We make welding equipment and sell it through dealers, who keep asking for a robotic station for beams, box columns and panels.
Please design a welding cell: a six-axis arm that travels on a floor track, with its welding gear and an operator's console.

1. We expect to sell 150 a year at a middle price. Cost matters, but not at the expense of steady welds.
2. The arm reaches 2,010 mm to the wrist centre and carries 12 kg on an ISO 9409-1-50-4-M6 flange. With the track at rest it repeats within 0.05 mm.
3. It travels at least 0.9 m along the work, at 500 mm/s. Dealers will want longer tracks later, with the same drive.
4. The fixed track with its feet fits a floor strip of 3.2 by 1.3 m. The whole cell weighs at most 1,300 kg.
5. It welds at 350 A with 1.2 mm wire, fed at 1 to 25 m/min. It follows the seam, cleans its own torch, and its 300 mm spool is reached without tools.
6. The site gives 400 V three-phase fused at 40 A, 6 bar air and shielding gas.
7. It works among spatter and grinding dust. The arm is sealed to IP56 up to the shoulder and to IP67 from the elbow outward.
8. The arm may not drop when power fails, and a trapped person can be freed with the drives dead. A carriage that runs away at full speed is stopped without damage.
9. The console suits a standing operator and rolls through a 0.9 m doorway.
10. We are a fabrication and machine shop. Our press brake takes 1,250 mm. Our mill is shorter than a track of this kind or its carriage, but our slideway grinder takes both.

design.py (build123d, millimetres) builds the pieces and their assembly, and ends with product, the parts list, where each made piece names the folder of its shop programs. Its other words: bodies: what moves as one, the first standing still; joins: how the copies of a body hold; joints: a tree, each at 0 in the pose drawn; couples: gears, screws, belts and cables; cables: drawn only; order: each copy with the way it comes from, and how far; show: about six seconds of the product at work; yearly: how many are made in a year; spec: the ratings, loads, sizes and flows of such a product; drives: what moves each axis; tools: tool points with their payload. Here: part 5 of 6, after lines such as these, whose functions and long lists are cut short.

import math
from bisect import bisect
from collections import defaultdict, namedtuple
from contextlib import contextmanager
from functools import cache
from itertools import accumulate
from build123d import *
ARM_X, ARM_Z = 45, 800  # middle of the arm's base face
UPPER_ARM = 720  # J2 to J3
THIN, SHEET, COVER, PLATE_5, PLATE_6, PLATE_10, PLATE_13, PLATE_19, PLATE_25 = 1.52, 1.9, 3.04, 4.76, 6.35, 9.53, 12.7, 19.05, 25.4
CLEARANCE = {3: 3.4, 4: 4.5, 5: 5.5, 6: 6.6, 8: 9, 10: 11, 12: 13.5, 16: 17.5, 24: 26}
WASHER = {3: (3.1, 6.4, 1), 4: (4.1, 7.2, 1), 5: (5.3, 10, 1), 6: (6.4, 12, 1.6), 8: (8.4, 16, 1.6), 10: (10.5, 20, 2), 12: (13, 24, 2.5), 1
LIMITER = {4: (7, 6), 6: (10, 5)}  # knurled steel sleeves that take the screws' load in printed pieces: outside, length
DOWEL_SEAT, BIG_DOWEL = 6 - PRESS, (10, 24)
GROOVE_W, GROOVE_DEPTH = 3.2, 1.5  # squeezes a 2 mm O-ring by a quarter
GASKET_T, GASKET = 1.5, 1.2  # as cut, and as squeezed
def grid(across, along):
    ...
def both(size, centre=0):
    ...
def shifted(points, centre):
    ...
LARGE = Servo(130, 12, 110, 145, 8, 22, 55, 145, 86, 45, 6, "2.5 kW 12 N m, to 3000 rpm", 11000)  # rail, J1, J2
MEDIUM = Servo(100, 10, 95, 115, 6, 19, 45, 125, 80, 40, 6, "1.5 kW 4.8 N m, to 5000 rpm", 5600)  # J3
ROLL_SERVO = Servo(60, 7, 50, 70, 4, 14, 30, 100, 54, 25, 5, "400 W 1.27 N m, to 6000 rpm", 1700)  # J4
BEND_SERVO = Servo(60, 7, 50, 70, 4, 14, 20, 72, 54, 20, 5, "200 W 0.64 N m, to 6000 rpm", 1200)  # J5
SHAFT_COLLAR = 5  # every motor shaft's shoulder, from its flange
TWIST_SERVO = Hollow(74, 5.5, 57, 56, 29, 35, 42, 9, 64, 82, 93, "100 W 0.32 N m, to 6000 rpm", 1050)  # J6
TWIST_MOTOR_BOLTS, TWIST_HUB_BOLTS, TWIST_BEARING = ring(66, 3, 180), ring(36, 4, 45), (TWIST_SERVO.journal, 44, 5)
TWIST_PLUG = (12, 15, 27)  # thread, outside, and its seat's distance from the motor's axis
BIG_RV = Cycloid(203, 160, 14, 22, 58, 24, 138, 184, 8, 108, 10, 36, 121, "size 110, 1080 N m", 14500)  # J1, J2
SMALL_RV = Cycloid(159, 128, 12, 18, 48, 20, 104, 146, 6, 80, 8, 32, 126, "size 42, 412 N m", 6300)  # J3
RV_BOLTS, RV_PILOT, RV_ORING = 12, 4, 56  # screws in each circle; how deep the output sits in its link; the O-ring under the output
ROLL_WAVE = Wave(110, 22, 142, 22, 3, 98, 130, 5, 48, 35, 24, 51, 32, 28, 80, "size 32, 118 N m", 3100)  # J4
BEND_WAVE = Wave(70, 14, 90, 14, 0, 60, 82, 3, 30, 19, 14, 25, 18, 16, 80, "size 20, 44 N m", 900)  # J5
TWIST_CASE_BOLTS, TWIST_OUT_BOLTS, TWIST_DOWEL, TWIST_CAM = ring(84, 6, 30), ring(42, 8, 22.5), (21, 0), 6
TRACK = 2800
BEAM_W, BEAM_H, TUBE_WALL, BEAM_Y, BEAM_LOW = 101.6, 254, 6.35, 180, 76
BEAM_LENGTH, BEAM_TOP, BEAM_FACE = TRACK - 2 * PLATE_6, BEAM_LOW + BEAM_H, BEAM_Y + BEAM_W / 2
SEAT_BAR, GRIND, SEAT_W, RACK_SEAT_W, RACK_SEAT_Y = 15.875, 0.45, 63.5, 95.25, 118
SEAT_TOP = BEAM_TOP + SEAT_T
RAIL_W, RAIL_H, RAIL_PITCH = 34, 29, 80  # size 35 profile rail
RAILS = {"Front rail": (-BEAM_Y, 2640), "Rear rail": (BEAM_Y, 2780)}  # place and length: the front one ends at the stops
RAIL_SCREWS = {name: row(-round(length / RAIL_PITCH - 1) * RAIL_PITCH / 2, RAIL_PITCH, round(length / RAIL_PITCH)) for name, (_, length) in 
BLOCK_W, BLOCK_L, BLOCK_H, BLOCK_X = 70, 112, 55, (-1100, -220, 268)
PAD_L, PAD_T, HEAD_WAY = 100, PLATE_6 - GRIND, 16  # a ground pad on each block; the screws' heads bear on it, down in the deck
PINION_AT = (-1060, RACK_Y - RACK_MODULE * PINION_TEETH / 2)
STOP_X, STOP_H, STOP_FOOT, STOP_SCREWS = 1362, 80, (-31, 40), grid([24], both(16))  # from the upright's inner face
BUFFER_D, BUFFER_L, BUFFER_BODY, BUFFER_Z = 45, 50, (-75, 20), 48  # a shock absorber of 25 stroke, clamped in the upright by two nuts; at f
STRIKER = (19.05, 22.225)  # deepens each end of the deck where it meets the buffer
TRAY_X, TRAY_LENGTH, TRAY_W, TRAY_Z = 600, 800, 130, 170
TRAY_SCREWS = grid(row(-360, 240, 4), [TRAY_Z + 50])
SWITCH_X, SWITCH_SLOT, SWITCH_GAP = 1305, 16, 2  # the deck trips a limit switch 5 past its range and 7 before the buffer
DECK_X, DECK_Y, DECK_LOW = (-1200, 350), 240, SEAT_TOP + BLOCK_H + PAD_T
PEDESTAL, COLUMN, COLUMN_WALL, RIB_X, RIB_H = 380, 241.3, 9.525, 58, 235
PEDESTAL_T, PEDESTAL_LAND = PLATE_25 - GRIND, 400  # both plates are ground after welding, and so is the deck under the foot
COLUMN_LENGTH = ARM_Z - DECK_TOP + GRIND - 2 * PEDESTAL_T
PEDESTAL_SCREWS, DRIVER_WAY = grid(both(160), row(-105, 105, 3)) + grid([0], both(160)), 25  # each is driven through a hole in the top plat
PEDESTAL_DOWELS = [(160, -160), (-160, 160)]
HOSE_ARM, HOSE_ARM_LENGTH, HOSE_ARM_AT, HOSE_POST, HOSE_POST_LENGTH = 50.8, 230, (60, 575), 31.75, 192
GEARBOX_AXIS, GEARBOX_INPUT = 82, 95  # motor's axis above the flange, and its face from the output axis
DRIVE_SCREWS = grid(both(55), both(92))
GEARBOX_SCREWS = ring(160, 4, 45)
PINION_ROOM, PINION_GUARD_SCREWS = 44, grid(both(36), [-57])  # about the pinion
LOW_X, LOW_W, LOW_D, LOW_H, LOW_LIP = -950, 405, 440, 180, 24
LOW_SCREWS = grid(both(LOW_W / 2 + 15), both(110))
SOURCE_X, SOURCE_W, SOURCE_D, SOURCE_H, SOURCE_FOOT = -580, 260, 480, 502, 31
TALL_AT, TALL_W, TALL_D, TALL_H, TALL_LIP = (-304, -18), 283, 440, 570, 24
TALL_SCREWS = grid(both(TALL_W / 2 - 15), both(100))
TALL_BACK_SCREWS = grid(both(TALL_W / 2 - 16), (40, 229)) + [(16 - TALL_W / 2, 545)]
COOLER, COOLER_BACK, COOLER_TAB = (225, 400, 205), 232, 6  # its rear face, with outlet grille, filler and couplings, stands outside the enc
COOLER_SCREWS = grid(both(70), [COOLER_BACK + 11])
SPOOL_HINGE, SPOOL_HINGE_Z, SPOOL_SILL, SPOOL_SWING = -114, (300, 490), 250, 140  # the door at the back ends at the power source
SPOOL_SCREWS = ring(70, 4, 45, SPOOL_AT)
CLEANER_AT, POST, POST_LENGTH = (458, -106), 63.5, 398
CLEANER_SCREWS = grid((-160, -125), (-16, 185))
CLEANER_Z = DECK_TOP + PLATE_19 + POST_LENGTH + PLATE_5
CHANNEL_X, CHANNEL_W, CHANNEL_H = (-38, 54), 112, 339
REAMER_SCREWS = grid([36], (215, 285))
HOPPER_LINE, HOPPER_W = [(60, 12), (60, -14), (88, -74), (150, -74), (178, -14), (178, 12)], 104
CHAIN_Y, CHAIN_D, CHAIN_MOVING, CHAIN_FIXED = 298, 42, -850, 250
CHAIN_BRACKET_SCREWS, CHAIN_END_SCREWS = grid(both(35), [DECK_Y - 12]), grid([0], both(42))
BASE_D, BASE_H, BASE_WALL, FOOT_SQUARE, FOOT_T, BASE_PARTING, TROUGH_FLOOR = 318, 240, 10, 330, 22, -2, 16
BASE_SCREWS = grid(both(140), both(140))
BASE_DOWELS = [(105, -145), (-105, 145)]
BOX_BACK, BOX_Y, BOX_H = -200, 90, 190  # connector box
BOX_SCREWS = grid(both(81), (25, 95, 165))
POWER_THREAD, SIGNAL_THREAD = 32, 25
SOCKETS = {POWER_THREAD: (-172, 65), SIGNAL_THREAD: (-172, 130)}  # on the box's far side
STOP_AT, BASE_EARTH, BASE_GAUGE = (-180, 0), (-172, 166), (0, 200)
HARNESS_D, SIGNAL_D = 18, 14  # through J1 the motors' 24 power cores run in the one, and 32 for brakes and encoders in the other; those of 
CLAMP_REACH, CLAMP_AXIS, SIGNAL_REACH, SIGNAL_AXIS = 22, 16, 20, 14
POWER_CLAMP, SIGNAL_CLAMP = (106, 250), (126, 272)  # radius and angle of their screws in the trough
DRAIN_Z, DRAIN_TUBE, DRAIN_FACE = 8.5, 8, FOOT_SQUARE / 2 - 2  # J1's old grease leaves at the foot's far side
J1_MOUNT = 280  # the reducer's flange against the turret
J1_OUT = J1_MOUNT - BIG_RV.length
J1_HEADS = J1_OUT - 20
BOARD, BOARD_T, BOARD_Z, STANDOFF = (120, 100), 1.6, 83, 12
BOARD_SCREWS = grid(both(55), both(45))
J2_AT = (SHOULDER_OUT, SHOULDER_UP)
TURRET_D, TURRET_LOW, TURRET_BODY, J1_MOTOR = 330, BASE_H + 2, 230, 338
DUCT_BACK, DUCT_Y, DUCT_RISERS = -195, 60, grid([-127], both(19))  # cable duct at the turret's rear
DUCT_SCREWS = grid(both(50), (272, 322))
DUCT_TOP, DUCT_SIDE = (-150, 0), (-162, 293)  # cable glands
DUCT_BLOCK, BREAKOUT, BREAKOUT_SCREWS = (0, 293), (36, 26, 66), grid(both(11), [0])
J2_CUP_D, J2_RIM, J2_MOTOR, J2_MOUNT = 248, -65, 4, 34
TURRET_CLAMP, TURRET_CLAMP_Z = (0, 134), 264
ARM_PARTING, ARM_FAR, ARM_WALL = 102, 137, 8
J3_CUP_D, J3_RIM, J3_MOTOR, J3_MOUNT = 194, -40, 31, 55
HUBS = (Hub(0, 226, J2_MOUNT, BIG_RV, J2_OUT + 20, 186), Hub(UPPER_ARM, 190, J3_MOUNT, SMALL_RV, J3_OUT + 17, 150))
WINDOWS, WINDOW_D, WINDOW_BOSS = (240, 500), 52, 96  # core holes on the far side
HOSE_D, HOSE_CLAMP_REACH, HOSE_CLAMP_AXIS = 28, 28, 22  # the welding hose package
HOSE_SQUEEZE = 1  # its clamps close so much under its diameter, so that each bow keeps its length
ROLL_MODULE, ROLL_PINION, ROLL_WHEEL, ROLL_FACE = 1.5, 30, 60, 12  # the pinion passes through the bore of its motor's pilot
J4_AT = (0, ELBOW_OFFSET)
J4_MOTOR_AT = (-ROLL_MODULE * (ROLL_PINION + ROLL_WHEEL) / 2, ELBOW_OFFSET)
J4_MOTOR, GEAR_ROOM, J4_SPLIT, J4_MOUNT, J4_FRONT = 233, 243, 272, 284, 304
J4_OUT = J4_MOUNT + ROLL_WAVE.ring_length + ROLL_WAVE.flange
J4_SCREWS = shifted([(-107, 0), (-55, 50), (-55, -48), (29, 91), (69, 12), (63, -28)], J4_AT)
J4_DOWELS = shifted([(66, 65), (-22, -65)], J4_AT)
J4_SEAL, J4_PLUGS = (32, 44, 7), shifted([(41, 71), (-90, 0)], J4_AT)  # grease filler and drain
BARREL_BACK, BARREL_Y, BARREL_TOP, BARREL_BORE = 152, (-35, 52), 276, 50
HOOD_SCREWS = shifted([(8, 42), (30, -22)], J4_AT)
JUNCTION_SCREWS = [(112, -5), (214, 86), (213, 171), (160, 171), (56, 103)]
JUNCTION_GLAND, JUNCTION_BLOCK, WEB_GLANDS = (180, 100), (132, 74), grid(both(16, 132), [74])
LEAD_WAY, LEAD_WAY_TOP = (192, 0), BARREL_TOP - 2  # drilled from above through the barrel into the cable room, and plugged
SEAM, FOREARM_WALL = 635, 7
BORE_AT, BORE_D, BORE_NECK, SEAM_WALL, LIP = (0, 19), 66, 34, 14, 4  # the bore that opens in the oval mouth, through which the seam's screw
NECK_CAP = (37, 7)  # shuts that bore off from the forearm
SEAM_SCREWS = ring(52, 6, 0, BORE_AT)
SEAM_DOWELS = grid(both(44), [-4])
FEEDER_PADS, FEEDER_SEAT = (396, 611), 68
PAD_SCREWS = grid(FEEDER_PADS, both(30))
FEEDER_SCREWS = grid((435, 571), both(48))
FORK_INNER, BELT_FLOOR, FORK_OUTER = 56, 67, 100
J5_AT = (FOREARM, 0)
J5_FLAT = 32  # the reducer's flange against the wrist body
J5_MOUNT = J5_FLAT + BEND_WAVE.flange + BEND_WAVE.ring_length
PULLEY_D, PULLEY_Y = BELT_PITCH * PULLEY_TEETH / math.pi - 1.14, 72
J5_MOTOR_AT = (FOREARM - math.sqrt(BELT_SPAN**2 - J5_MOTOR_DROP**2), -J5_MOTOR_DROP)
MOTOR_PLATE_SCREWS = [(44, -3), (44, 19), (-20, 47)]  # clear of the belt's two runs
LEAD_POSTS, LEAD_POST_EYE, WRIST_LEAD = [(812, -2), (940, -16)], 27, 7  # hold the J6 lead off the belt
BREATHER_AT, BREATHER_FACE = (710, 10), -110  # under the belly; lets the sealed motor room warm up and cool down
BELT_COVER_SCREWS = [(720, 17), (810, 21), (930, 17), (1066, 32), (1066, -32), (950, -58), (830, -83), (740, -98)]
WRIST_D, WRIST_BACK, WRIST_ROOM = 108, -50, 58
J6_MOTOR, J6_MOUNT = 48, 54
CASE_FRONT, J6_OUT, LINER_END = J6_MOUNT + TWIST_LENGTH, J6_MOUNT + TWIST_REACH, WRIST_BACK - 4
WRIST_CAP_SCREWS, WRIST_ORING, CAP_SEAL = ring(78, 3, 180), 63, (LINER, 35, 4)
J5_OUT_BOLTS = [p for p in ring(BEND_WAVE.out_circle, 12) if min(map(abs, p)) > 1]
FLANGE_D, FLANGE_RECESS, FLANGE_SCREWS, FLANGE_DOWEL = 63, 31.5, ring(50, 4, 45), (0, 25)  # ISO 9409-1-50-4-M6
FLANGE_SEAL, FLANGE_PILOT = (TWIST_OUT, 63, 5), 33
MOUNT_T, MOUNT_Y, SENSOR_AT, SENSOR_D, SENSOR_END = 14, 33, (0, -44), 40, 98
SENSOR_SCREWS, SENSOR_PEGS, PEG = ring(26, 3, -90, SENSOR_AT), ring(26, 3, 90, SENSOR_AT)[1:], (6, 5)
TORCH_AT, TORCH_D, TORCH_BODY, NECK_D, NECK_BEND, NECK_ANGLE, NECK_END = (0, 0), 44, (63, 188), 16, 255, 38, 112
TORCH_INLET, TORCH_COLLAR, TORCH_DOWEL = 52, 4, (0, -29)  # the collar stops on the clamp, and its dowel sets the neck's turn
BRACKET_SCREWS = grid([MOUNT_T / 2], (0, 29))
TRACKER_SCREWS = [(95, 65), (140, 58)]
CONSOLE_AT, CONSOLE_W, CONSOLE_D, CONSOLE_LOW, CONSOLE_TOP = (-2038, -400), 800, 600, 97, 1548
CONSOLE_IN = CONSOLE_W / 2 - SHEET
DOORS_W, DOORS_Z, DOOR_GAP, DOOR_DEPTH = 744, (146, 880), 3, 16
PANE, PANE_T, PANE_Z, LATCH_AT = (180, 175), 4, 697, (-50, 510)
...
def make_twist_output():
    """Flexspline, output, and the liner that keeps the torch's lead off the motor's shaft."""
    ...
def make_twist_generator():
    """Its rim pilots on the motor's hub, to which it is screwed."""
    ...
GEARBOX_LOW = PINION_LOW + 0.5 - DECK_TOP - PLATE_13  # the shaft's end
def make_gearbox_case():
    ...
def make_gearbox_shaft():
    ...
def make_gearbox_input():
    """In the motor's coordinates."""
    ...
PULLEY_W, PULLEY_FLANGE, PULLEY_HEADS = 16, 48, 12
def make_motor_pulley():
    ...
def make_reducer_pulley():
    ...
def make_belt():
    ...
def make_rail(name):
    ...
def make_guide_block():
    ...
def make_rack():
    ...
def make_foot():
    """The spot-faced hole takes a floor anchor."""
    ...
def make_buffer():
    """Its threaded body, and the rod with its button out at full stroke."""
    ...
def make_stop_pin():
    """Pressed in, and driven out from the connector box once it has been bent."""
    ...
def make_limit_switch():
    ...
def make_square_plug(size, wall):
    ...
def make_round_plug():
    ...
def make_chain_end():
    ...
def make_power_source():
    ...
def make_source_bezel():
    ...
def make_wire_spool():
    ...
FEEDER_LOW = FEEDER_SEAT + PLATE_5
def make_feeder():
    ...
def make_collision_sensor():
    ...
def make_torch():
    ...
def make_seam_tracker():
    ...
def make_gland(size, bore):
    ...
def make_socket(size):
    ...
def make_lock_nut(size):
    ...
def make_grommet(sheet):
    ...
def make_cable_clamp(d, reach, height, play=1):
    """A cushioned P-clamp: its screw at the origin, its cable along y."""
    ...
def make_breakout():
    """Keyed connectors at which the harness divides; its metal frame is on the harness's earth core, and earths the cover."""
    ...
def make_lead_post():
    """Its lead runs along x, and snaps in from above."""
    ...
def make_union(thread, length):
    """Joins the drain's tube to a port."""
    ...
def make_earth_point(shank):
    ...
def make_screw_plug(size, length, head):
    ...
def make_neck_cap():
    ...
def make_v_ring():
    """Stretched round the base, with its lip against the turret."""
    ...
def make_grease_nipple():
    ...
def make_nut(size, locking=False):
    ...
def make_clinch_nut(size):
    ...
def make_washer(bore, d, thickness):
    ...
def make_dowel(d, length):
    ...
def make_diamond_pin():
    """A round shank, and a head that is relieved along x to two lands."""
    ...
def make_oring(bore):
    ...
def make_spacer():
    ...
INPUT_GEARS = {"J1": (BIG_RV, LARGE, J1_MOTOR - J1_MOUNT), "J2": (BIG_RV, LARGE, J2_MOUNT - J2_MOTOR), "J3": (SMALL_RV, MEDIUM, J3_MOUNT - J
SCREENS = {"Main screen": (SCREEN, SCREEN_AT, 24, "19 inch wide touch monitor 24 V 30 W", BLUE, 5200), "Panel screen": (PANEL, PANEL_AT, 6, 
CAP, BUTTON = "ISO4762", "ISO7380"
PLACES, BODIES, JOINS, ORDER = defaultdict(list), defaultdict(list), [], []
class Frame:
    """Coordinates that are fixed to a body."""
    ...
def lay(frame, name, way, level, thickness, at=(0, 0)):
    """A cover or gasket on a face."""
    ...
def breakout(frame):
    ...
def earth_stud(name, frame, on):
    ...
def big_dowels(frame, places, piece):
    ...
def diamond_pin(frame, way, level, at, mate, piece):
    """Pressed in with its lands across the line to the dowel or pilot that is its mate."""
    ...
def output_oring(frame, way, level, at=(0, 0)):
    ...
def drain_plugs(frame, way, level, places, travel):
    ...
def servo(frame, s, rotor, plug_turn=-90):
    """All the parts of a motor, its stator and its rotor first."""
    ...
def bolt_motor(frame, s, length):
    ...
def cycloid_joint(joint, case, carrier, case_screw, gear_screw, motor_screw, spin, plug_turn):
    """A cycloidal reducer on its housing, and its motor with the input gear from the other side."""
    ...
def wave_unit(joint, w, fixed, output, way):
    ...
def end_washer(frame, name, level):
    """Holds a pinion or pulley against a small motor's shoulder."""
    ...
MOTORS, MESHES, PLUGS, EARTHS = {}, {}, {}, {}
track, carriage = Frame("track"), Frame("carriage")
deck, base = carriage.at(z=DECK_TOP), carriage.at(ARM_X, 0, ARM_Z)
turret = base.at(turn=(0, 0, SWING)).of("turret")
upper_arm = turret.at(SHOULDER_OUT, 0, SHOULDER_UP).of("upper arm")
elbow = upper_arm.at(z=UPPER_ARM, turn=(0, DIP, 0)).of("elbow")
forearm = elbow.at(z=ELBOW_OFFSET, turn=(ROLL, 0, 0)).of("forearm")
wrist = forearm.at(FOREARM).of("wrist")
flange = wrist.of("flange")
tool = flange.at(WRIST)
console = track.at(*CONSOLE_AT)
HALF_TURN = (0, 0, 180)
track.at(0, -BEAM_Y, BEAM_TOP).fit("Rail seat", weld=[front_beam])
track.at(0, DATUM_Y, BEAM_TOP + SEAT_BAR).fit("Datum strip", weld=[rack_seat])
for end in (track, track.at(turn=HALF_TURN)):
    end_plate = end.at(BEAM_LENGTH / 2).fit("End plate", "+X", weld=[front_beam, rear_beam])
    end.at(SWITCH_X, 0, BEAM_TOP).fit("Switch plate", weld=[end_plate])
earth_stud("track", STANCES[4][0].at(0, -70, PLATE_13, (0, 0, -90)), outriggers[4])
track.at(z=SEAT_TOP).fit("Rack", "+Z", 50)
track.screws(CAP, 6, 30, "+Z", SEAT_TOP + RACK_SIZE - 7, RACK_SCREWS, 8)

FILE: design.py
for name, (y, _) in RAILS.items():
    track.at(0, y, SEAT_TOP).fit(name, "+Z", 50)
    track.screws(CAP, 8, 30, "+Z", SEAT_TOP + RAIL_H - 12, grid(RAIL_SCREWS[name], [y]), 12)
    for x in BLOCK_X:
        carriage.at(x, y, SEAT_TOP).fit("Guide block", "+X", TRACK / 2 + BLOCK_L - x)
for number, end in enumerate((track.at(-STOP_X, -BEAM_Y, SEAT_TOP), track.at(STOP_X, -BEAM_Y, SEAT_TOP, HALF_TURN)), 1):
    post = end.at(z=PLATE_19)
    with end.group(f"stop {number}", "+Z", 130):
        post.fit("End stop", weld=[end.fit("Stop foot")])
    end.screws(CAP, 12, 35, "+Z", PLATE_19, STOP_SCREWS, STOP_H, washers=True)
    buffer = post.on("+X", 0, (0, BUFFER_Z))
    buffer.fit("Track buffer", "-Z", 100)
    buffer.fit("Buffer nut", "+Z", 60)
    buffer.on("-Z", -PLATE_25).fit("Buffer nut", "+Z", 60)
for number, x in enumerate(both(SWITCH_X), 1):
    switch = track.at(x, 0, BEAM_TOP + PLATE_6)
    with switch.group(f"switch {number}", "+Z", 40):
        switch.fit("Limit switch")
        switch.fit("Switch nut", "-Z", 30)
    switch.on("-Z", -PLATE_6).fit("Switch nut", "+Z", 30)
with track.group("tray", "+Y", 60):
    tray = track.at(TRAY_X, BEAM_FACE).fit("Chain tray")
    track.clinch_nuts(5, "-Z", TRAY_Z, shifted(CHAIN_END_SCREWS, (CHAIN_FIXED, CHAIN_Y)), tray)
track.screws(BUTTON, 6, 12, "+Y", BEAM_FACE + COVER, shifted(TRAY_SCREWS, (TRAY_X, 0)))
fixed_end, moving_end = track.at(CHAIN_FIXED, CHAIN_Y, TRAY_Z + COVER), deck.at(CHAIN_MOVING, CHAIN_Y, PLATE_6)
fixed_end.fit("Chain end", "+Z", 80)
fixed_end.screws(CAP, 5, 12, "+Z", 5, CHAIN_END_SCREWS, 60)

# The deck and its drive
source, pedestal = deck.at(SOURCE_X), deck.at(ARM_X, 0, -GRIND)
with carriage.group("deck", "+Z", 80):
    deck_plate = carriage.at(z=DECK_LOW).fit("Deck")
    for at in BLOCK_PLACES:
        carriage.at(*at, DECK_LOW - PAD_T).fit("Block pad", "-Z", weld=[deck_plate])
    for x in (DECK_X[0], DECK_X[1] - STRIKER[0]):
        carriage.at(x, -BEAM_Y, DECK_LOW).fit("Striker", "-Z", weld=[deck_plate])
    earth_stud("deck", deck.at(-770, 228, turn=(0, 0, 90)), deck_plate)
    big_dowels(deck.at(ARM_X), PEDESTAL_DOWELS, deck_plate)
    source.put([source.carry("Power source"), source.carry("Power source bezel")], "+Z", 60)
    carriage.screws(CAP, 8, 35, "-Z", DECK_LOW, UNDER_SCREWS)
carriage.screws(CAP, 8, 16, "+Z", DECK_LOW, DECK_BLOCK_SCREWS, PLATE_25)
gearbox = deck.at(*PINION_AT, PLATE_13)
pinion, rail_motor = gearbox.of("rail pinion"), gearbox.on("-X", GEARBOX_INPUT, (0, GEARBOX_AXIS), 180)
with gearbox.group("rail drive", "+Z", 140):
    gearbox.at(z=-PLATE_13).fit("Drive plate")
    MESHES["rail"] = [rail_motor.of("rail rotor").carry("Gearbox input"), pinion.carry("Gearbox shaft")]
    gearbox.put([gearbox.carry("Gearbox case"), *MESHES["rail"]], "+Z", 110)
    gearbox.screws(CAP, 8, 20, "+Z", 12, GEARBOX_SCREWS, 140)
    pinion.at(z=GEARBOX_LOW - 0.5).fit("Rail pinion", "-Z", 50)
    pinion.on("-Z", GEARBOX_LOW - 0.5).fit("Gearbox end washer")
    pinion.screws(CAP, 10, 25, "-Z", GEARBOX_LOW - 4.5, CENTRE)
    servo(rail_motor, LARGE, "rail rotor")
    bolt_motor(rail_motor, LARGE, 25)
gearbox.screws(CAP, 10, 30, "+Z", 0, DRIVE_SCREWS, 150, washers=True)
pinion_guard = carriage.at(*PINION_AT)
pinion_guard.put([pinion_guard.carry("Pinion guard")], "-Y", 110, ("-Z", 330))
pinion_guard.limiters(6, "-Z", DECK_LOW, PINION_GUARD_SCREWS, "Pinion guard-1", 100)
pinion_guard.screws(BUTTON, 6, 16, "-Z", DECK_LOW - 5, PINION_GUARD_SCREWS, 80)
low = deck.at(LOW_X)
with low.group("low enclosure", "+Z", LOW_H + 20):
    hood = low.fit("Low hood")
    low.at(y=LOW_Y[0]).fit("Low front", "-Y", weld=[hood])
    low_back = low.at(y=LOW_Y[1] - THIN).fit("Low back", "+Y", weld=[hood])
    low.on("+Y", LOW_Y[1], LOW_GROMMET).fit("Thin grommet", snap=[low_back])
low.screws(BUTTON, 6, 12, "+Z", THIN, LOW_SCREWS)
deck.at(CHAIN_MOVING).fit("Chain bracket", "+Y", 60)
deck.screws(CAP, 6, 16, "+Z", PLATE_6, shifted(CHAIN_BRACKET_SCREWS, (CHAIN_MOVING, 0)))
moving_end.fit("Chain end", "+Z", 80)
moving_end.screws(CAP, 5, 10, "+Z", 5, CHAIN_END_SCREWS, 60)

# The pedestal
with pedestal.group("pedestal", "+Z", 100):
    foot = pedestal.fit("Pedestal foot")
    column = pedestal.at(z=PEDESTAL_T).fit("Column", weld=[foot])
    for side in (pedestal, pedestal.at(turn=HALF_TURN)):
        for x in both(RIB_X):
            side.at(x, -COLUMN / 2, PEDESTAL_T).fit("Rib", (0, -1, 1), 100, weld=[foot, column])
    top = pedestal.at(z=PEDESTAL_T + COLUMN_LENGTH).fit("Pedestal top", weld=[column])
    bracket = carriage.at(ARM_X + COLUMN / 2, *HOSE_ARM_AT)
    arm = bracket.fit("Hose arm", "+X", 90, weld=[column])
    upright = bracket.at(HOSE_ARM_LENGTH - HOSE_ARM / 2, 0, HOSE_ARM / 2)
    upright.at(z=HOSE_POST_LENGTH).fit("Post plug", press=[upright.fit("Hose post", weld=[arm])])
    bracket.on("+X", HOSE_ARM_LENGTH).fit("Arm plug", press=[arm])
    big_dowels(base, BASE_DOWELS, top)
pedestal.screws(CAP, 16, 45, "+Z", PEDESTAL_T, PEDESTAL_SCREWS, COLUMN_LENGTH + PEDESTAL_T)

# Base and turret, with the drives of J1 and J2
with base.group("base and turret", "+Z", 100):
    base_casting = base.fit("Base")
    base.at(*STOP_AT, BOX_H - 2).fit("Turret buffer", "+Z", 100, press=[base_casting])
    EARTHS["base"] = base.on("+Y", BOX_Y, BASE_EARTH, -90)
    EARTHS["base"].fit("Earth screw")
    power_clamp, signal_clamp = (base.at(turn=(0, 0, angle)).at(radius, 0, TROUGH_FLOOR, (0, 0, turn)) for (radius, angle), turn in ((POWER_CLAMP, 0), (SIGNAL_CLAMP, 180)))
    for name, clamp in (("Cable clamp", power_clamp), ("Signal clamp", signal_clamp)):
        clamp.fit(name, "+Z", BASE_H)
        clamp.screws(BUTTON, 6, 12, "+Z", 3, CENTRE, BASE_H)
    drain, outlet = base.on("-Z", J1_HEADS - 3, J1_DRAINS[1]), base.on("+Y", DRAIN_FACE, (0, DRAIN_Z))
    drain_plugs(base, "-Z", J1_HEADS - 3, [J1_DRAINS[0], *J1_DRAINS[2:]], J1_HEADS + 10)
    drain.fit("Drain union", "+Z", J1_HEADS + 10)
    outlet.fit("Drain outlet")
    output_oring(base, "+Z", J1_OUT)
    base.fit("V-ring", press=[base_casting])
    for name, size in (("Power socket", POWER_THREAD), ("Signal socket", SIGNAL_THREAD)):
        base.on("+Y", BOX_Y, SOCKETS[size]).fit(name, "+Z", 90)
    lay(base, "Box gasket", "-X", BOX_BACK, GASKET)
    board = base.on("+X", BOX_BACK - GASKET + STANDOFF, (0, BOARD_Z))
    with base.group("connector plate", "-X", 85):
        lay(base, "Box cover", "-X", BOX_BACK - GASKET, COVER)
        board.put([board.at(*p, -STANDOFF).carry("Board spacer") for p in BOARD_SCREWS], "+Z", 20)
        board.screws(BUTTON, 3, 10, "-Z", -STANDOFF - COVER, BOARD_SCREWS, washers=True)
        board.fit("Brake board")
        board.screws(BUTTON, 3, 6, "+Z", BOARD_T, BOARD_SCREWS)
    base.screws(BUTTON, 5, 12, "-X", BOX_BACK - GASKET - COVER, BOX_SCREWS)
    with turret.group("turret", "+Z", 100):
        turret.fit("Turret")
        turret.on("+Z", 325, J1_NIPPLE).fit("Grease nipple")
        turret.on("-Y", J2_MOTOR, J2_NIPPLE).fit("Grease nipple", "+Z", 90)
        j1_motor = cycloid_joint("J1", turret.on("-Z", J1_MOUNT), base.on("-Z", J1_MOUNT), 35, 70, 25, 180, 90)
        j2_motor = cycloid_joint("J2", turret.on("+Y", J2_MOUNT, J2_AT), upper_arm.on("+Y", J2_MOUNT), 35, 40, 25, 90, 0)
        for p in DUCT_RISERS:
            turret.on("-Z", TURRET_LOW, p, 30).fit("Harness gland")
        turret.on("+Z", 336, DUCT_TOP).fit("Motor gland")
        turret.on("-Y", 2 - DUCT_Y, DUCT_SIDE).fit("Motor gland")
        turret.on("+Y", DUCT_Y - 2, DUCT_SIDE).fit("Harness gland")
        lay(turret, "Duct gasket", "-X", DUCT_BACK, GASKET)
        duct_block = turret.on("+X", DUCT_BACK - GASKET, DUCT_BLOCK)
        with turret.group("duct cover", "-X", 90):
            lay(turret, "Duct cover", "-X", DUCT_BACK - GASKET, COVER)
            breakout(duct_block)
        turret.screws(BUTTON, 4, 12, "-X", DUCT_BACK - GASKET - COVER, DUCT_SCREWS)
        turret_clamp = turret.on("+Z", TURRET_CLAMP_Z, TURRET_CLAMP, 90)
        turret_clamp.fit("Cable clamp")
        turret_clamp.screws(BUTTON, 6, 12, "+Z", 3, CENTRE)
    base.screws(CAP, BIG_RV.out_bolt, 35, "-Z", J1_HEADS, out_bolts(BIG_RV), J1_HEADS)
# A straight driver reaches all four once J1's brake is released and the turret turned to zero; as the arm stands here, the turret is over two of them
base.screws(CAP, 16, 45, "+Z", FOOT_T - 2, [p for p in BASE_SCREWS if p[0] * p[1] > 0], washers=True)
for way in ("-Y", "+Y"):
    base.screws(CAP, 16, 45, "+Z", FOOT_T - 2, [p for p in BASE_SCREWS if p[0] * p[1] < 0 < p[1] * sign(way)], then=(way, 450), washers=True)

# The upper arm
with upper_arm.group("upper arm", "+Y", 120):
    upper_arm.fit("Upper arm")
    for hub, drains in zip(HUBS, NEAR_FIXTURE):
        output_oring(upper_arm, "-Y", hub.mount + hub.reducer.length, (0, hub.z))
        drain_plugs(upper_arm, "+Y", hub.heads, drains.at, 45)
upper_arm.screws(CAP, BIG_RV.out_bolt, 35, "+Y", HUBS[0].heads, out_bolts(BIG_RV), 30, washers=True)
arm_clamps, hose_clamps = [], []
for z in WINDOWS:
    lay(upper_arm, "Window cover", "+Y", ARM_FAR, COVER, (0, z))
    places = shifted(WINDOW_SCREWS, (0, z))
    upper_arm.screws(BUTTON, 6, 12, "+Y", ARM_FAR + COVER, places[1::2])
    for clamps, name, at in ((arm_clamps, "Cable clamp", places[0]), (hose_clamps, "Hose clamp", places[2])):
        clamps.append(upper_arm.on("+Y", ARM_FAR + COVER, at, 180))
        clamps[-1].fit(name)
        clamps[-1].screws(BUTTON, 6, 16, "+Z", 3, CENTRE)

# The elbow, with the drives of J3 and J4
roll_reducer, j4_motor = elbow.on("+X", J4_MOUNT, J4_AT), elbow.on("+X", J4_MOTOR, J4_MOTOR_AT, -90)
with elbow.group("elbow", "-Y", 200):
    housing = elbow.fit("Elbow housing")
    elbow.on("-Y", J3_MOTOR, J3_NIPPLE).fit("Grease nipple", "+Z", 90)
    j3_motor = cycloid_joint("J3", elbow.on("+Y", J3_MOUNT), upper_arm.on("+Y", J3_MOUNT, (0, UPPER_ARM)), 30, 30, 20, 0, -90)
    elbow.on("+X", GEAR_ROOM - J4_SEAL[2] - 1, J4_AT).fit("Roll seal", "+Z", 50, press=[housing])
    with j4_motor.group("J4 motor", "-Z", 90):
        servo(j4_motor, ROLL_SERVO, "J4 rotor")
        shaft, reach = j4_motor.of("J4 rotor"), SHAFT_COLLAR + ROLL_GEAR.face + ROLL_GEAR.hub
        shaft.on("-Z", reach).fit("Roll pinion", "-Z", 45)
        end_washer(shaft, "Motor end washer", reach)
    bolt_motor(j4_motor, ROLL_SERVO, 16)
    lay(elbow, "Junction gasket", "+Y", J3_MOUNT, GASKET)
    junction_gland = elbow.on("+Y", J3_MOUNT + GASKET + COVER, JUNCTION_GLAND)
    junction_block = elbow.on("-Y", J3_MOUNT + GASKET, JUNCTION_BLOCK)
    with elbow.group("junction cover", "+Y", 90):
        lay(elbow, "Junction cover", "+Y", J3_MOUNT + GASKET, COVER)
        junction_gland.fit("Harness gland")
        junction_gland.on("-Z", -COVER).fit("Gland nut")
        breakout(junction_block)
    elbow.on("+Z", LEAD_WAY_TOP, LEAD_WAY).fit("Blanking plug")
    for p in WEB_GLANDS:
        elbow.on("-Y", J3_RIM + 2, p).fit("Motor gland")
    elbow.screws(BUTTON, 4, 12, "+Y", J3_MOUNT + GASKET + COVER, JUNCTION_SCREWS)
upper_arm.screws(CAP, SMALL_RV.out_bolt, 30, "+Y", HUBS[1].heads, out_bolts(SMALL_RV, (0, UPPER_ARM)), 30, washers=True)
for name, hub in zip(("Shoulder cover", "Elbow cover"), HUBS):
    lay(upper_arm, name, "+Y", ARM_FAR, COVER, (0, hub.z))
    upper_arm.screws(BUTTON, 4, 12, "+Y", ARM_FAR + COVER, shifted(hub_screws(hub), (0, hub.z)))

# The forearm with the J4 reducer
with forearm.group("forearm", "+X", 90):
    tube_casting = forearm.fit("Forearm")
    wave_unit("J4", ROLL_WAVE, roll_reducer, forearm.on("+X", J4_MOUNT), "-Z")
    forearm.screws(CAP, 5, 25, "-X", J4_OUT - wave_grip(ROLL_WAVE), wave_out_bolts(ROLL_WAVE), 30)
    gear_cover = elbow.fit("Gear cover", "-X", 90)
    elbow.screws(CAP, 5, 20, "-X", J4_SPLIT, wave_bolts(ROLL_WAVE.ring_circle, J4_AT), 20)
    wheel = roll_reducer.of("J4 wave").at(z=WHEEL_RECESS - ROLL_FACE - ROLL_WAVE.stick)
    wheel.fit("Roll wheel", "-Z", 40)
    wheel.screws(CAP, 3, 16, "-Z", 0, shaft_bolts(ROLL_WAVE), 10)
    drain_plugs(elbow, "+X", J4_FRONT, J4_PLUGS, 20)
    for frame, way, level, (diamond, dowel), piece in ((elbow, "-X", J4_SPLIT + 8, J4_DOWELS, gear_cover), (forearm, "+X", SEAM - 8, SEAM_DOWELS, tube_casting)):
        frame.on(way, level, dowel).fit("Long dowel", press=[piece])
        diamond_pin(frame, way, level, diamond, dowel, piece)
elbow.screws(CAP, 6, 50, "-X", J4_MOTOR, J4_SCREWS, 10)
lay(elbow, "Hood gasket", "-X", BARREL_BACK, GASKET)
elbow.limiters(4, "-X", BARREL_BACK - GASKET, HOOD_SCREWS, elbow.at(-GASKET).fit("Cable hood", "-X", 120), 125)
elbow.screws(CAP, 4, 16, "-X", BARREL_BACK - GASKET - 6, HOOD_SCREWS, 100)

# The wrist arm and the wrist, with the drives of J5 and J6
with forearm.group("wrist arm", "+X", 60):
    wrist_arm = forearm.fit("Wrist arm")
    forearm.on("-X", SEAM + NECK_CAP[1] + 0.5, BORE_AT).fit("Neck cap", "+Z", 20, press=[wrist_arm])
    forearm.on("-Z", BREATHER_FACE, BREATHER_AT).fit("Breather")
forearm.screws(CAP, 6, 30, "+X", SEAM + SEAM_WALL, SEAM_SCREWS, 145, ("-Y", 120))
bend_reducer, j5_motor = forearm.on("-Y", J5_MOUNT, J5_AT), forearm.on("+Y", BELT_FLOOR, J5_MOTOR_AT, 180)
twist_reducer, j6_motor = wrist.on("+X", J6_MOUNT), wrist.on("+X", J6_MOTOR)
with wrist.group("wrist", "-Y", 120):
    wrist.fit("Wrist body")
    MOTORS["J6 rotor"] = [j6_motor.carry("Twist motor stator"), j6_motor.of("J6 rotor").carry("Twist motor rotor")]
    j6_motor.put([*MOTORS["J6 rotor"], j6_motor.carry("Twist motor brake"), j6_motor.carry("Twist motor encoder"), *[j6_motor.at(z=z).carry("Twist motor bearing") for z in TWIST_BEARINGS]], "+Z", 130)
    j6_motor.screws(CAP, 3, 10, "+Z", TWIST_SERVO.plate - 3, TWIST_MOTOR_BOLTS, 25)
    twist_plug = wrist.on("+Y", TWIST_PLUG[2])
    twist_plug.fit("Twist motor plug")
    cam = twist_reducer.of("J6 rotor")
    MESHES["J6"] = [cam.fit("Twist reducer wave generator"), twist_reducer.of("flange").carry("Twist reducer flexspline")]
    cam.screws(CAP, 3, 12, "+Z", TWIST_HUB + TWIST_CAM, TWIST_HUB_BOLTS, 15)
    wrist.put([twist_reducer.carry("Twist reducer case"), MESHES["J6"][1]], "+X", 140)
    with wrist.group("nose", "+X", 30):
        nose = wrist.fit("Nose ring")
        wrist.on("+X", NOSE - FLANGE_SEAL[2] - 1).fit("Flange seal", press=[nose])
    wrist.screws(CAP, 4, 35, "+X", NOSE - 5, TWIST_CASE_BOLTS, 5)
    wrist.on("-X", WRIST_BACK + GROOVE_DEPTH / 2).fit("Cap O-ring", "+Z", 20)
    with wrist.group("wrist cap", "-X", 30):
        cap = wrist.fit("Wrist cap")
        wrist.on("+X", CAP_SEAT).fit("Cap seal", press=[cap])
    wrist.screws(CAP, 4, 16, "-X", CAP_BACK + 4.5, WRIST_CAP_SCREWS, 5)
    with flange.group("tool flange", "+X", 30):
        tool_flange = flange.fit("Tool flange")
        diamond_pin(flange, "-X", J6_OUT + 10, TWIST_DOWEL, CENTRE[0], tool_flange)
    flange.screws(CAP, 4, 16, "+X", FLANGE_HEADS, TWIST_OUT_BOLTS, 5)
    wave_unit("J5", BEND_WAVE, bend_reducer, bend_reducer.of("wrist"), "-Z")
    wrist.screws(CAP, 3, 16, "+Y", J5_FLAT + wave_grip(BEND_WAVE), J5_OUT_BOLTS, 20)
forearm.screws(CAP, 3, 12, "+Y", BELT_FLOOR, wave_bolts(BEND_WAVE.ring_circle, J5_AT), 35)
driven = forearm.on("+Y", PULLEY_Y, J5_AT).of("J5 wave")
driven.fit("Reducer pulley")
driven.screws(CAP, 3, 16, "+Z", PULLEY_HEADS, shaft_bolts(BEND_WAVE), 16)
with forearm.group("J5 motor", "+Y", 140):
    forearm.at(J5_MOTOR_AT[0], BELT_FLOOR, J5_MOTOR_AT[1]).fit("Motor plate")
    servo(j5_motor, BEND_SERVO, "J5 rotor")
    bolt_motor(j5_motor, BEND_SERVO, 12)
    j5_motor.of("J5 rotor").at(z=SHAFT_COLLAR).fit("Motor pulley")
forearm.fit("Belt", "+Y", 40)
end_washer(j5_motor.of("J5 rotor"), "Pulley flange", SHAFT_COLLAR + PULLEY_W)
forearm.screws(CAP, 4, 12, "+Y", BELT_FLOOR + PLATE_5, shifted(MOTOR_PLATE_SCREWS, J5_MOTOR_AT), 30)
forearm.put([forearm.on("+Y", BELT_FLOOR, p).carry("Lead post") for p in LEAD_POSTS], "+Y", 50)
lay(forearm, "Belt gasket", "+Y", FORK_OUTER, GASKET)
lay(forearm, "Belt cover", "+Y", FORK_OUTER + GASKET, COVER)
forearm.screws(BUTTON, 3, 10, "+Y", FORK_OUTER + GASKET + COVER, BELT_COVER_SCREWS)

# Feeder, torch and seam tracker
with forearm.group("feeder", "+Z", 60):
    forearm.fit("Wire feeder")
    forearm.fit("Feeder plate", "-Z")
    forearm.screws(CAP, 6, 12, "-Z", FEEDER_SEAT, FEEDER_SCREWS)
forearm.screws(CAP, 6, 12, "+Z", FEEDER_LOW, PAD_SCREWS)
with tool.group("torch mount", "+X", 40):
    mount = tool.fit("Torch mount")
    tool.on("-X", 6, FLANGE_DOWEL).fit("Short dowel", press=[mount])
    tool.fit("Collision sensor", "+X")
    tool.screws(CAP, 5, 16, "-X", SENSOR_SINK, SENSOR_SCREWS, 6, washers=True)
tool.screws(CAP, 6, 16, "+X", MOUNT_GRIP, FLANGE_SCREWS, 7, washers=True)
with tool.group("torch clamp", "+X", 40):
    torch_clamp = tool.fit("Torch clamp")
    tool.on("+X", CLAMP_END + TORCH_COLLAR - 12, TORCH_DOWEL).fit("Short dowel", press=[torch_clamp])
tool.screws(CAP, 5, 35, "+X", CLAMP_END, SENSOR_SCREWS)
tool.fit("Torch", "+X", 90, clamp=[torch_clamp])
tool.screws(CAP, 5, 25, "+Z", TORCH_AT[1] + 13, CLAMP_SCREWS)
with tool.group("tracker", "+Y", 90):
    tool.fit("Seam tracker")
    tool.fit("Tracker bracket", "+Y")
    tool.screws(CAP, 5, 12, "+Y", MOUNT_Y + PLATE_5, TRACKER_SCREWS)
tool.screws(CAP, 5, 16, "+Y", MOUNT_Y + PLATE_5, BRACKET_SCREWS)

# Welding gear on the deck
tall, cleaner = deck.at(*TALL_AT), deck.at(*CLEANER_AT)
with tall.group("tall enclosure", "+Z", 900):
    front = tall.fit("Tall front")
    for name, side, hand in (("Spool side", tall, -1), ("Notched side", tall.at(turn=HALF_TURN), 1)):
        with side.group(name.lower(), "-X", 40):
            panel = side.at(-TALL_W / 2).fit(name)
            tall.clinch_nuts(4, "-Y", TALL_SIDE_Y - SHEET, [p for p in TALL_BACK_SCREWS if p[0] * hand > 0], panel)
        JOINS.append([panel, front, "weld"])
    tall.put([tall.at(SHEET - TALL_W / 2).carry("Wire spool")], "+X", 30, ("+Y", 420))
    tall.screws(BUTTON, 6, 10, "-X", -TALL_W / 2, SPOOL_SCREWS)
    tall.on("-Y", -TALL_D / 2, TALL_EYE).fit("Grommet", snap=[front])
tall.screws(BUTTON, 6, 12, "+Z", SHEET, TALL_SCREWS)
tall.fit("Water cooler", "+Y", 460)
tall.screws(CAP, 8, 20, "+Z", COOLER_TAB, COOLER_SCREWS)
spool_hinge = tall.at(SPOOL_HINGE, TALL_D / 2 + 5)
with tall.group("tall back", "+Y", 60):
    back = tall.at(y=TALL_SIDE_Y).fit("Tall back")
    with tall.group("spool door", "+Y", 60):
        panel = tall.at(y=TALL_SIDE_Y).of("spool door").fit("Spool door")
        for z in SPOOL_HINGE_Z:
            pivot = spool_hinge.at(z=z, turn=HALF_TURN)
            leaves = [pivot.carry("Fixed friction leaf"), pivot.of("spool door").carry("Moving friction leaf")]
            tall.put(leaves, "+Y", 20)
            JOINS.extend([[leaves[0], back, "weld"], [leaves[1], panel, "weld"]])
    tall.on("+Y", TALL_D / 2, TALL_GROMMET).fit("Grommet", snap=[back])
tall.screws(BUTTON, 4, 8, "+Y", TALL_D / 2, TALL_BACK_SCREWS)
head = carriage.at(*CLEANER_AT, CLEANER_Z)
with cleaner.group("cleaner", "+X", 200):
    post = cleaner.at(z=PLATE_19).fit("Cleaner post", weld=[cleaner.fit("Cleaner foot")])
    shelf = head.fit("Cleaner shelf", weld=[post])
    head.fit("Cleaner channel", weld=[shelf])
    hopper = head.fit("Hopper", "+X", weld=[shelf])
    head.at(y=-HOPPER_W / 2).fit("Hopper end", "-Y", weld=[hopper])
    head.at(y=HOPPER_W / 2 - SHEET).fit("Hopper end", "+Y", weld=[hopper])
    head.fit("Torch cleaner", "+X", 200)
    for way in ("-Y", "+Y"):
        head.screws(BUTTON, 6, 12, way, sign(way) * CHANNEL_W / 2, REAMER_SCREWS)
cleaner.screws(CAP, 10, 35, "+Z", PLATE_19, CLEANER_SCREWS)
for kind, places in GUARD_PLACES.items():
    for x in places:
        track.at(x, -BEAM_FACE).fit(f"{kind.capitalize()} guard", "-Y", 320)
track.screws(BUTTON, 6, 10, "-Y", -BEAM_FACE - SHEET, ALL_GUARD_SCREWS)

# The console
desk = Frame("track", console.place * SLOPED.location)
DOORS, lock = {"right door": 1, "left door": -1}, console.at(LATCH_AT[0], 0, LATCH_AT[1]).of("lock")
with console.group("console", "+Z", 100):
    front = console.fit("Console front")
    console.clinch_nuts(4, "-Y", CONSOLE_BACK - SHEET, FRONT_CUTS[0].at, front)
    mullion = console.carry("Mullion")
    console.put([mullion], "+Y", 60, ("+Z", 1000))
    JOINS.append([mullion, front, "weld"])
    braces = [console.at(0, y, CONSOLE_LOW + SHEET).fit("Console brace", "+Z", 1000, weld=[front]) for y in CASTOR_Y]
    earth_stud("console", console.at(-330, 250, CONSOLE_LOW + SHEET, (0, 0, 90)), front)
    with console.group("console head", "+Z", 40):
        console_head = console.fit("Console head")
        console.clinch_nuts(4, "-Y", CONSOLE_BACK - SHEET, HEAD_CUTS[0].at, console_head)
        braces += [console.on("-Z", CONSOLE_TOP - SHEET, (0, y)).fit("Console brace", "+X", CONSOLE_W + 10, weld=[console_head]) for y in EYE_Y]
    JOINS.append([console_head, front, "weld"])
    sides = []
    for name, cuts, way, inward, x in (("Switch side", SWITCH_SIDE_CUTS, "-X", "+X", -CONSOLE_W / 2), ("Console side", SIDE_CUTS, "+X", "-X", CONSOLE_IN)):
        with console.group(f"console side {len(sides) + 1}", way, 40):
            sides.append(console.at(x).fit(name))
            console.clinch_nuts(4, inward, sign(way) * CONSOLE_IN, [p for holes in cuts for p in holes.at], sides[-1])
        JOINS.extend([sides[-1], other, "weld"] for other in (front, console_head, *braces))
    for x in both(DOOR_X / 2):
        console.at(x, 0, DOORS_Z[1]).fit("Door stop", "+Y", 620, weld=[front])
    console.fit("Chassis", "+Y", 220, weld=sides)
    for side, turn, way in zip(sides, (HALF_TURN, (0, 0, 0)), ("-Y", "+Y")):
        console.at(0, sum(SLIDE_SCREWS) / 2, SLIDE_Z, turn).at(BEARER_X).fit("Drawer bearer", way, 620, weld=[side])
    shelf = console.fit("Drawer shelf", "+Y", 620, weld=[front, *sides])
    console.fit("Drawer roof", "+Y", 620, weld=[front, shelf, *sides])
    console.on("+Y", SHELF_BACK, SHELF_GROMMET).fit("Thin grommet", snap=[shelf])
    for name, m in MODULES.items():
        console.put([console.on("-Y", CHASSIS_Y, at).carry(name) for at in m.at], "-Y", CHASSIS_Y + 80)
    console.screws(BUTTON, 4, 8, "-Y", CHASSIS_Y - 3, [p for m in MODULES.values() for at in m.at for p in module_screws(m, at)], CHASSIS_Y + 70)
    # The hinges are welded on before the console is coated, and the doors stand open while it is fitted out
    for name, hand in DOORS.items():
        leaf = console.of(name)
        with console.group(name, "-Y", 60):
            panel = leaf.at(hand * DOOR_X, 0, DOOR_Z).fit(name.capitalize())
            for z in HINGE_Z:
                hinge = console.at(hand * HINGE_X, -5, z, (0, 90 - 90 * hand, 0))
                leaves = [hinge.carry("Frame leaf"), hinge.of(name).carry("Door leaf")]
                console.put(leaves, "-Y", 20)
                JOINS.extend([[leaves[0], front, "weld"], [leaves[1], panel, "weld"]])
            earth_stud(name, leaf.on("+Y", THIN, (hand * 300, 330), 90 - 90 * hand), panel)
            if hand > 0:
                leaf.at(z=TONGUE_Z).fit("Door tongue", "+Y", weld=[panel])
            window = leaf.at(hand * DOOR_X, THIN, PANE_Z)
            studs = [window.on("+Y", 0, p).carry("Pane stud") for p in PANE_STUDS]
            window.put(studs, "+Y", 20)
            JOINS.extend([stud, panel, "weld"] for stud in studs)
            window.fit("Pane", "+Y")
            for part, level in (("Pane washer", PANE_T), ("Pane nut", PANE_T + PANE_WASHER[2])):
                window.put([window.on("+Y", level, p).carry(part) for p in PANE_STUDS], "+Y", 20)
            if hand < 0:
                lock.put([lock.of(name).carry("Door lock"), lock.carry("Lock spindle")], "-Y", 70)
                JOINS.append(["Door lock-1", panel, "snap"])
    lock.put([lock.carry("Lock cam")], "+Y", 60, ("-Z", 310), ("+Y", CONSOLE_D))
    drawer = console.of("drawer")
    with console.group("drawer", "-Y", DRAWER_DEPTH + 80):
        tray = drawer.fit("Drawer")
        drawer.fit("Drawer front", "-Y", weld=[tray])
        earth_stud("drawer", drawer.on("+Y", DRAWER_DEPTH, (-290, DRAWER_LOW + 30)), tray)
        drawer.put([drawer.on("-Y", 0, p).carry("Drawer knob") for p in PULL_SCREWS], "-Y", 20)
        drawer.screws(BUTTON, 4, 8, "+Y", THIN, PULL_SCREWS)
        for hand in (-1, 1):
            slide = console.at(hand * DRAWER_W / 2, 0, SLIDE_Z + SLIDE_H / 2, (0, 90 - 90 * hand, 0))
            slide.put([slide.carry("Outer slide"), slide.of("drawer").carry("Inner slide")], "+X", 30)
            slide.of("drawer").screws(BUTTON, 4, 6, "-X", -THIN, grid(SLIDE_SCREWS, [0]))
    console.screws(BUTTON, 4, 8, "-Z", SLIDE_Z - COVER, BEARER_SCREWS, 20)
    for places, name, nut, way, level in ((CASTORS, "Castor", "Castor nut", "-Z", CONSOLE_LOW), (EYES, "Eye bolt", "Eye nut", "+Z", CONSOLE_TOP)):
        inward = ("+" if way[0] == "-" else "-") + "Z"
        console.put([console.at(*p, level).carry(name) for p in places], way, 30)
        console.put([console.on(inward, level + sign(inward) * (SHEET + COVER), p).carry(nut) for p in places], inward, 50, ("+Y", CONSOLE_D))
    for way in ("-X", "+X"):
        fan = console.on(way, sign(way) * CONSOLE_W / 2, VENT_AT)
        fan.fit("Filter fan", "+Z", 60)
        fan.screws(BUTTON, 4, 10, "+Z", 4, VENT_SCREWS)
    for name, at in CAM_SWITCHES.items():
        switch = console.on("-X", -CONSOLE_W / 2, at)
        switch.fit(name, "+Z", 90)
        switch.screws(BUTTON, 4, 10, "+Z", 4, CAM_SCREWS)
    for name, (size, at, *_) in SCREENS.items():
        parts = [desk.at(*at).carry(name + part) for part in ("", " tape", " glass")]
        desk.put(parts, "+Z", 60)
        JOINS.extend([parts[1], other, "glue"] for other in parts[::2])
        desk.screws(BUTTON, 4, 8, "-Z", -SHEET, screen_screws(size, at))
    desk.put([desk.at(*p).carry("Push button") for p in BUTTONS] + [desk.at(*STOP_BUTTON).carry("Stop button")], "+Z", 60)
    desk.put([desk.on("-Z", -SHEET, p).carry("Button nut") for p in (*BUTTONS, STOP_BUTTON)], "-Z", 50)
    with console.group("console back", "+Y", 40):
        earth_stud("back", console.on("-Y", CONSOLE_BACK, (-340, 220)), console.fit("Console back"))
        for p in CONSOLE_GLANDS:
            console.on("+Y", CONSOLE_D, p).fit("Harness gland")
            console.on("-Y", CONSOLE_BACK, p).fit("Gland nut")
    console.screws(BUTTON, 4, 8, "+Y", CONSOLE_D, BACK_SCREWS)


def copies(name, piece):
    return [place * piece for place in PLACES[name]]


if __name__ == "__main__":
    assembly = Compound(children=[
        *copies("Rear beam", make_rear_beam()),  # Rear beam
        *copies("Cross tie", make_cross_tie()),  # Cross tie
        *copies("Front beam", make_front_beam()),  # Front beam
        *copies("Rail seat", make_rail_seat()),  # Rail seat
        *copies("Rack seat", make_rack_seat()),  # Rack seat
        *copies("Datum strip", make_datum_strip()),  # Datum strip
        *copies("End plate", make_end_plate()),  # End plate
        *copies("Switch plate", make_switch_plate()),  # Switch plate
        *copies("Outrigger", make_outrigger()),  # Outrigger
        *copies("Gusset", make_gusset()),  # Gusset
        *copies("Earth stud", make_earth_point(0)),  # Earth stud

        *copies("Levelling foot", make_foot()),  # Levelling foot
        *copies("Foot nut", make_nut(24)),  # Foot nut
        *copies("Rack", make_rack()),  # Rack
        *copies("Front rail", make_rail("Front rail")),  # Front rail
        *copies("Guide block", make_guide_block()),  # Guide block
        *copies("Rear rail", make_rail("Rear rail")),  # Rear rail
        *copies("Stop foot", make_stop_foot()),  # Stop foot
        *copies("End stop", make_end_stop()),  # End stop
        *copies("Washer M12", make_washer(*WASHER[12])),  # Washer M12
        *copies("Track buffer", make_buffer()),  # Track buffer
        *copies("Buffer nut", make_lock_nut(BUFFER_D)),  # Buffer nut
        *copies("Limit switch", make_limit_switch()),  # Limit switch
        *copies("Switch nut", make_lock_nut(12)),  # Switch nut
        *copies("Chain tray", make_chain_tray()),  # Chain tray
        *copies("Clinch nut M5", make_clinch_nut(5)),  # Clinch nut M5
        *copies("Chain end", make_chain_end()),  # Chain end
        *copies("Deck", make_deck()),  # Deck
        *copies("Block pad", make_block_pad()),  # Block pad
        *copies("Striker", make_striker()),  # Striker
        *copies("Base dowel", make_dowel(*BIG_DOWEL)),  # Base dowel
        *copies("Power source", make_power_source()),  # Power source
        *copies("Power source bezel", make_source_bezel()),  # Power source bezel
        *copies("Drive plate", make_drive_plate()),  # Drive plate
        *copies("Gearbox input", make_gearbox_input()),  # Gearbox input
        *copies("Gearbox shaft", make_gearbox_shaft()),  # Gearbox shaft
        *copies("Gearbox case", make_gearbox_case()),  # Gearbox case
        *copies("Rail pinion", make_rail_pinion()),  # Rail pinion
        *copies("Gearbox end washer", make_washer(11, 42, 4)),  # Gearbox end washer
        *copies("Large motor stator", make_servo_housing(LARGE)),  # Large motor stator
        *copies("Large motor rotor", make_servo_rotor(LARGE)),  # Large motor rotor
        *copies("Large motor brake", make_servo_brake(LARGE)),  # Large motor brake
        *copies("Large motor encoder", make_servo_encoder(LARGE)),  # Large motor encoder
        *copies("Large motor bearing", make_servo_bearing(LARGE)),  # Large motor bearing
        *copies("Large motor seal", make_servo_seal(LARGE)),  # Large motor seal
        *copies("Large motor plug", make_power_plug()),  # Large motor plug
        *copies("Washer M10", make_washer(*WASHER[10])),  # Washer M10
        *copies("Pinion guard", make_pinion_guard()),  # Pinion guard
        *copies("Limiter M6", make_washer(CLEARANCE[6], *LIMITER[6])),  # Limiter M6
        *copies("Low hood", make_low_hood()),  # Low hood
        *copies("Low front", make_low_front()),  # Low front
        *copies("Low back", make_low_back()),  # Low back
        *copies("Thin grommet", make_grommet(THIN)),  # Thin grommet
        *copies("Chain bracket", make_chain_bracket()),  # Chain bracket
        *copies("Pedestal foot", make_pedestal_foot()),  # Pedestal foot
        *copies("Column", make_column()),  # Column
        *copies("Rib", make_rib()),  # Rib
        *copies("Pedestal top", make_pedestal_top()),  # Pedestal top
        *copies("Hose arm", make_hose_arm()),  # Hose arm
        *copies("Hose post", make_hose_post()),  # Hose post
        *copies("Post plug", make_round_plug()),  # Post plug
        *copies("Arm plug", make_square_plug(HOSE_ARM, LIGHT_WALL)),  # Arm plug
        *copies("Base", make_base()),  # Base
        *copies("Turret buffer", make_stop_pin()),  # Turret buffer
        *copies("Earth screw", make_earth_point(9)),  # Earth screw
        *copies("Cable clamp", make_cable_clamp(HARNESS_D, CLAMP_REACH, CLAMP_AXIS)),  # Cable clamp
        *copies("Signal clamp", make_cable_clamp(SIGNAL_D, SIGNAL_REACH, SIGNAL_AXIS)),  # Signal clamp
        *copies("Grease plug", make_screw_plug(8, 8, 0)),  # Grease plug
        *copies("Drain union", make_union(8, 16)),  # Drain union
        *copies("Drain outlet", make_union(10, 14)),  # Drain outlet
        *copies("Output O-ring", make_oring(RV_ORING)),  # Output O-ring
        *copies("V-ring", make_v_ring()),  # V-ring
        *copies("Power socket", make_socket(POWER_THREAD)),  # Power socket
        *copies("Signal socket", make_socket(SIGNAL_THREAD)),  # Signal socket
        *copies("Box gasket", make_box_gasket()),  # Box gasket
        *copies("Box cover", make_box_cover()),  # Box cover
        *copies("Board spacer", make_spacer()),  # Board spacer
        *copies("Washer M3", make_washer(*WASHER[3])),  # Washer M3
        *copies("Brake board", make_brake_board()),  # Brake board
        *copies("Turret", make_turret()),  # Turret
        *copies("Grease nipple", make_grease_nipple()),  # Grease nipple
        *copies("Large reducer case", make_rv_case(BIG_RV)),  # Large reducer case
        *copies("Large reducer carrier", make_rv_carrier(BIG_RV)),  # Large reducer carrier
        *copies("Large reducer seal", make_rv_seal(BIG_RV)),  # Large reducer seal
        *copies("Large reducer bearing", make_rv_bearing(BIG_RV)),  # Large reducer bearing
        *copies("Large reducer disc", make_rv_disc(BIG_RV)),  # Large reducer disc
        *copies("Large reducer O-ring", make_oring(oring_groove(BIG_RV)[0])),  # Large reducer O-ring
        *copies("J1 input gear", make_input_gear(*INPUT_GEARS["J1"])),  # J1 input gear
        *copies("J2 input gear", make_input_gear(*INPUT_GEARS["J2"])),  # J2 input gear
        *copies("Harness gland", make_gland(25, HARNESS_D + 1)),  # Harness gland
        *copies("Motor gland", make_gland(20, 12)),  # Motor gland
        *copies("Duct gasket", make_duct_gasket()),  # Duct gasket
        *copies("Duct cover", make_duct_cover()),  # Duct cover
        *copies("Breakout", make_breakout()),  # Breakout
        *copies("Washer M4", make_washer(*WASHER[4])),  # Washer M4
        *copies("Washer M16", make_washer(*WASHER[16])),  # Washer M16
        *copies("Upper arm", make_upper_arm()),  # Upper arm
        *copies("Window cover", make_window_cover()),  # Window cover
        *copies("Hose clamp", make_cable_clamp(HOSE_D, HOSE_CLAMP_REACH, HOSE_CLAMP_AXIS, -HOSE_SQUEEZE)),  # Hose clamp
        *copies("Elbow housing", make_elbow_housing()),  # Elbow housing
        *copies("Small reducer case", make_rv_case(SMALL_RV)),  # Small reducer case
        *copies("Small reducer carrier", make_rv_carrier(SMALL_RV)),  # Small reducer carrier
        *copies("Small reducer seal", make_rv_seal(SMALL_RV)),  # Small reducer seal
        *copies("Small reducer bearing", make_rv_bearing(SMALL_RV)),  # Small reducer bearing
        *copies("Small reducer disc", make_rv_disc(SMALL_RV)),  # Small reducer disc
        *copies("Small reducer O-ring", make_oring(oring_groove(SMALL_RV)[0])),  # Small reducer O-ring
        *copies("Medium motor stator", make_servo_housing(MEDIUM)),  # Medium motor stator
        *copies("Medium motor rotor", make_servo_rotor(MEDIUM)),  # Medium motor rotor
        *copies("Medium motor brake", make_servo_brake(MEDIUM)),  # Medium motor brake
        *copies("Medium motor encoder", make_servo_encoder(MEDIUM)),  # Medium motor encoder
        *copies("Medium motor bearing", make_servo_bearing(MEDIUM)),  # Medium motor bearing
        *copies("Medium motor seal", make_servo_seal(MEDIUM)),  # Medium motor seal
        *copies("Medium motor plug", make_power_plug()),  # Medium motor plug
        *copies("J3 input gear", make_input_gear(*INPUT_GEARS["J3"])),  # J3 input gear
        *copies("Roll seal", make_shaft_seal(*J4_SEAL)),  # Roll seal
        *copies("Roll motor stator", make_servo_housing(ROLL_SERVO)),  # Roll motor stator
        *copies("Roll motor rotor", make_servo_rotor(ROLL_SERVO)),  # Roll motor rotor
        *copies("Roll motor brake", make_servo_brake(ROLL_SERVO)),  # Roll motor brake
        *copies("Roll motor encoder", make_servo_encoder(ROLL_SERVO)),  # Roll motor encoder
        *copies("Roll motor bearing", make_servo_bearing(ROLL_SERVO)),  # Roll motor bearing
        *copies("Roll motor seal", make_servo_seal(ROLL_SERVO)),  # Roll motor seal
        *copies("Roll pinion", make_roll_pinion()),  # Roll pinion
        *copies("Motor end washer", make_washer(5.5, 20, 2)),  # Motor end washer
        *copies("Junction gasket", make_junction_gasket()),  # Junction gasket
        *copies("Junction cover", make_junction_cover()),  # Junction cover
        *copies("Gland nut", make_lock_nut(25)),  # Gland nut
        *copies("Blanking plug", make_screw_plug(20, 9, 3)),  # Blanking plug
        *copies("Washer M8", make_washer(*WASHER[8])),  # Washer M8
        *copies("Shoulder cover", make_shoulder_cover()),  # Shoulder cover
        *copies("Elbow cover", make_elbow_cover()),  # Elbow cover
        *copies("Forearm", make_forearm()),  # Forearm
        *copies("Roll reducer wave generator", make_wave_generator(ROLL_WAVE)),  # Roll reducer wave generator
        *copies("Roll reducer flexspline", make_wave_output(ROLL_WAVE)),  # Roll reducer flexspline
        *copies("Roll reducer circular spline", make_wave_ring(ROLL_WAVE)),  # Roll reducer circular spline
        *copies("Roll reducer bearing", make_wave_bearing(ROLL_WAVE)),  # Roll reducer bearing
        *copies("Roll reducer input bearing", make_wave_input_bearing(ROLL_WAVE)),  # Roll reducer input bearing
        *copies("Gear cover", make_gear_cover()),  # Gear cover
        *copies("Roll wheel", make_roll_wheel()),  # Roll wheel
        *copies("Long dowel", make_dowel(6, 16)),  # Long dowel
        *copies("Diamond pin", make_diamond_pin()),  # Diamond pin
        *copies("Hood gasket", make_hood_gasket()),  # Hood gasket
        *copies("Cable hood", make_cable_hood()),  # Cable hood
        *copies("Limiter M4", make_washer(CLEARANCE[4], *LIMITER[4])),  # Limiter M4
        *copies("Wrist arm", make_wrist_arm()),  # Wrist arm
        *copies("Neck cap", make_neck_cap()),  # Neck cap
        *copies("Breather", make_screw_plug(20, 9, 10)),  # Breather
        *copies("Wrist body", make_wrist_body()),  # Wrist body
        *copies("Twist motor stator", make_twist_stator()),  # Twist motor stator
        *copies("Twist motor rotor", make_twist_rotor()),  # Twist motor rotor
        *copies("Twist motor brake", make_twist_brake()),  # Twist motor brake
        *copies("Twist motor encoder", make_twist_encoder()),  # Twist motor encoder
        *copies("Twist motor bearing", make_ring(*TWIST_BEARING)),  # Twist motor bearing
        *copies("Twist motor plug", make_twist_plug()),  # Twist motor plug
        *copies("Twist reducer wave generator", make_twist_generator()),  # Twist reducer wave generator
        *copies("Twist reducer flexspline", make_twist_output()),  # Twist reducer flexspline
        *copies("Twist reducer case", make_twist_case()),  # Twist reducer case
        *copies("Nose ring", make_nose_ring()),  # Nose ring
        *copies("Flange seal", make_shaft_seal(*FLANGE_SEAL)),  # Flange seal
        *copies("Cap O-ring", make_oring(WRIST_ORING)),  # Cap O-ring
        *copies("Wrist cap", make_wrist_cap()),  # Wrist cap
        *copies("Cap seal", make_shaft_seal(*CAP_SEAL)),  # Cap seal
        *copies("Tool flange", make_tool_flange()),  # Tool flange
        *copies("Short dowel", make_dowel(6, 12)),  # Short dowel
        *copies("Bend reducer wave generator", make_wave_generator(BEND_WAVE)),  # Bend reducer wave generator
        *copies("Bend reducer flexspline", make_wave_output(BEND_WAVE)),  # Bend reducer flexspline
        *copies("Bend reducer circular spline", make_wave_ring(BEND_WAVE)),  # Bend reducer circular spline
        *copies("Bend reducer bearing", make_wave_bearing(BEND_WAVE)),  # Bend reducer bearing
        *copies("Bend reducer input bearing", make_wave_input_bearing(BEND_WAVE)),  # Bend reducer input bearing
        *copies("Reducer pulley", make_reducer_pulley()),  # Reducer pulley
        *copies("Motor plate", make_motor_plate()),  # Motor plate
        *copies("Bend motor stator", make_servo_housing(BEND_SERVO)),  # Bend motor stator
        *copies("Bend motor rotor", make_servo_rotor(BEND_SERVO)),  # Bend motor rotor
        *copies("Bend motor brake", make_servo_brake(BEND_SERVO)),  # Bend motor brake
        *copies("Bend motor encoder", make_servo_encoder(BEND_SERVO)),  # Bend motor encoder
        *copies("Bend motor bearing", make_servo_bearing(BEND_SERVO)),  # Bend motor bearing
        *copies("Motor pulley", make_motor_pulley()),  # Motor pulley
        *copies("Belt", make_belt()),  # Belt
        *copies("Pulley flange", make_washer(5.5, PULLEY_FLANGE, 2)),  # Pulley flange
        *copies("Lead post", make_lead_post()),  # Lead post
        *copies("Belt gasket", make_belt_gasket()),  # Belt gasket
        *copies("Belt cover", make_belt_cover()),  # Belt cover
        *copies("Wire feeder", make_feeder()),  # Wire feeder
        *copies("Feeder plate", make_feeder_plate()),  # Feeder plate
        *copies("Torch mount", make_torch_mount()),  # Torch mount
        *copies("Collision sensor", make_collision_sensor()),  # Collision sensor
        *copies("Washer M5", make_washer(*WASHER[5])),  # Washer M5
        *copies("Washer M6", make_washer(*WASHER[6])),  # Washer M6
        *copies("Torch clamp", make_torch_clamp()),  # Torch clamp
        *copies("Torch", make_torch()),  # Torch
        *copies("Seam tracker", make_seam_tracker()),  # Seam tracker
        *copies("Tracker bracket", make_tracker_bracket()),  # Tracker bracket
        *copies("Tall front", make_tall_front()),  # Tall front
        *copies("Spool side", make_spool_side()),  # Spool side
        *copies("Clinch nut M4", make_clinch_nut(4)),  # Clinch nut M4
        *copies("Notched side", make_notched_side()),  # Notched side
        *copies("Wire spool", make_wire_spool()),  # Wire spool
        *copies("Grommet", make_grommet(SHEET)),  # Grommet
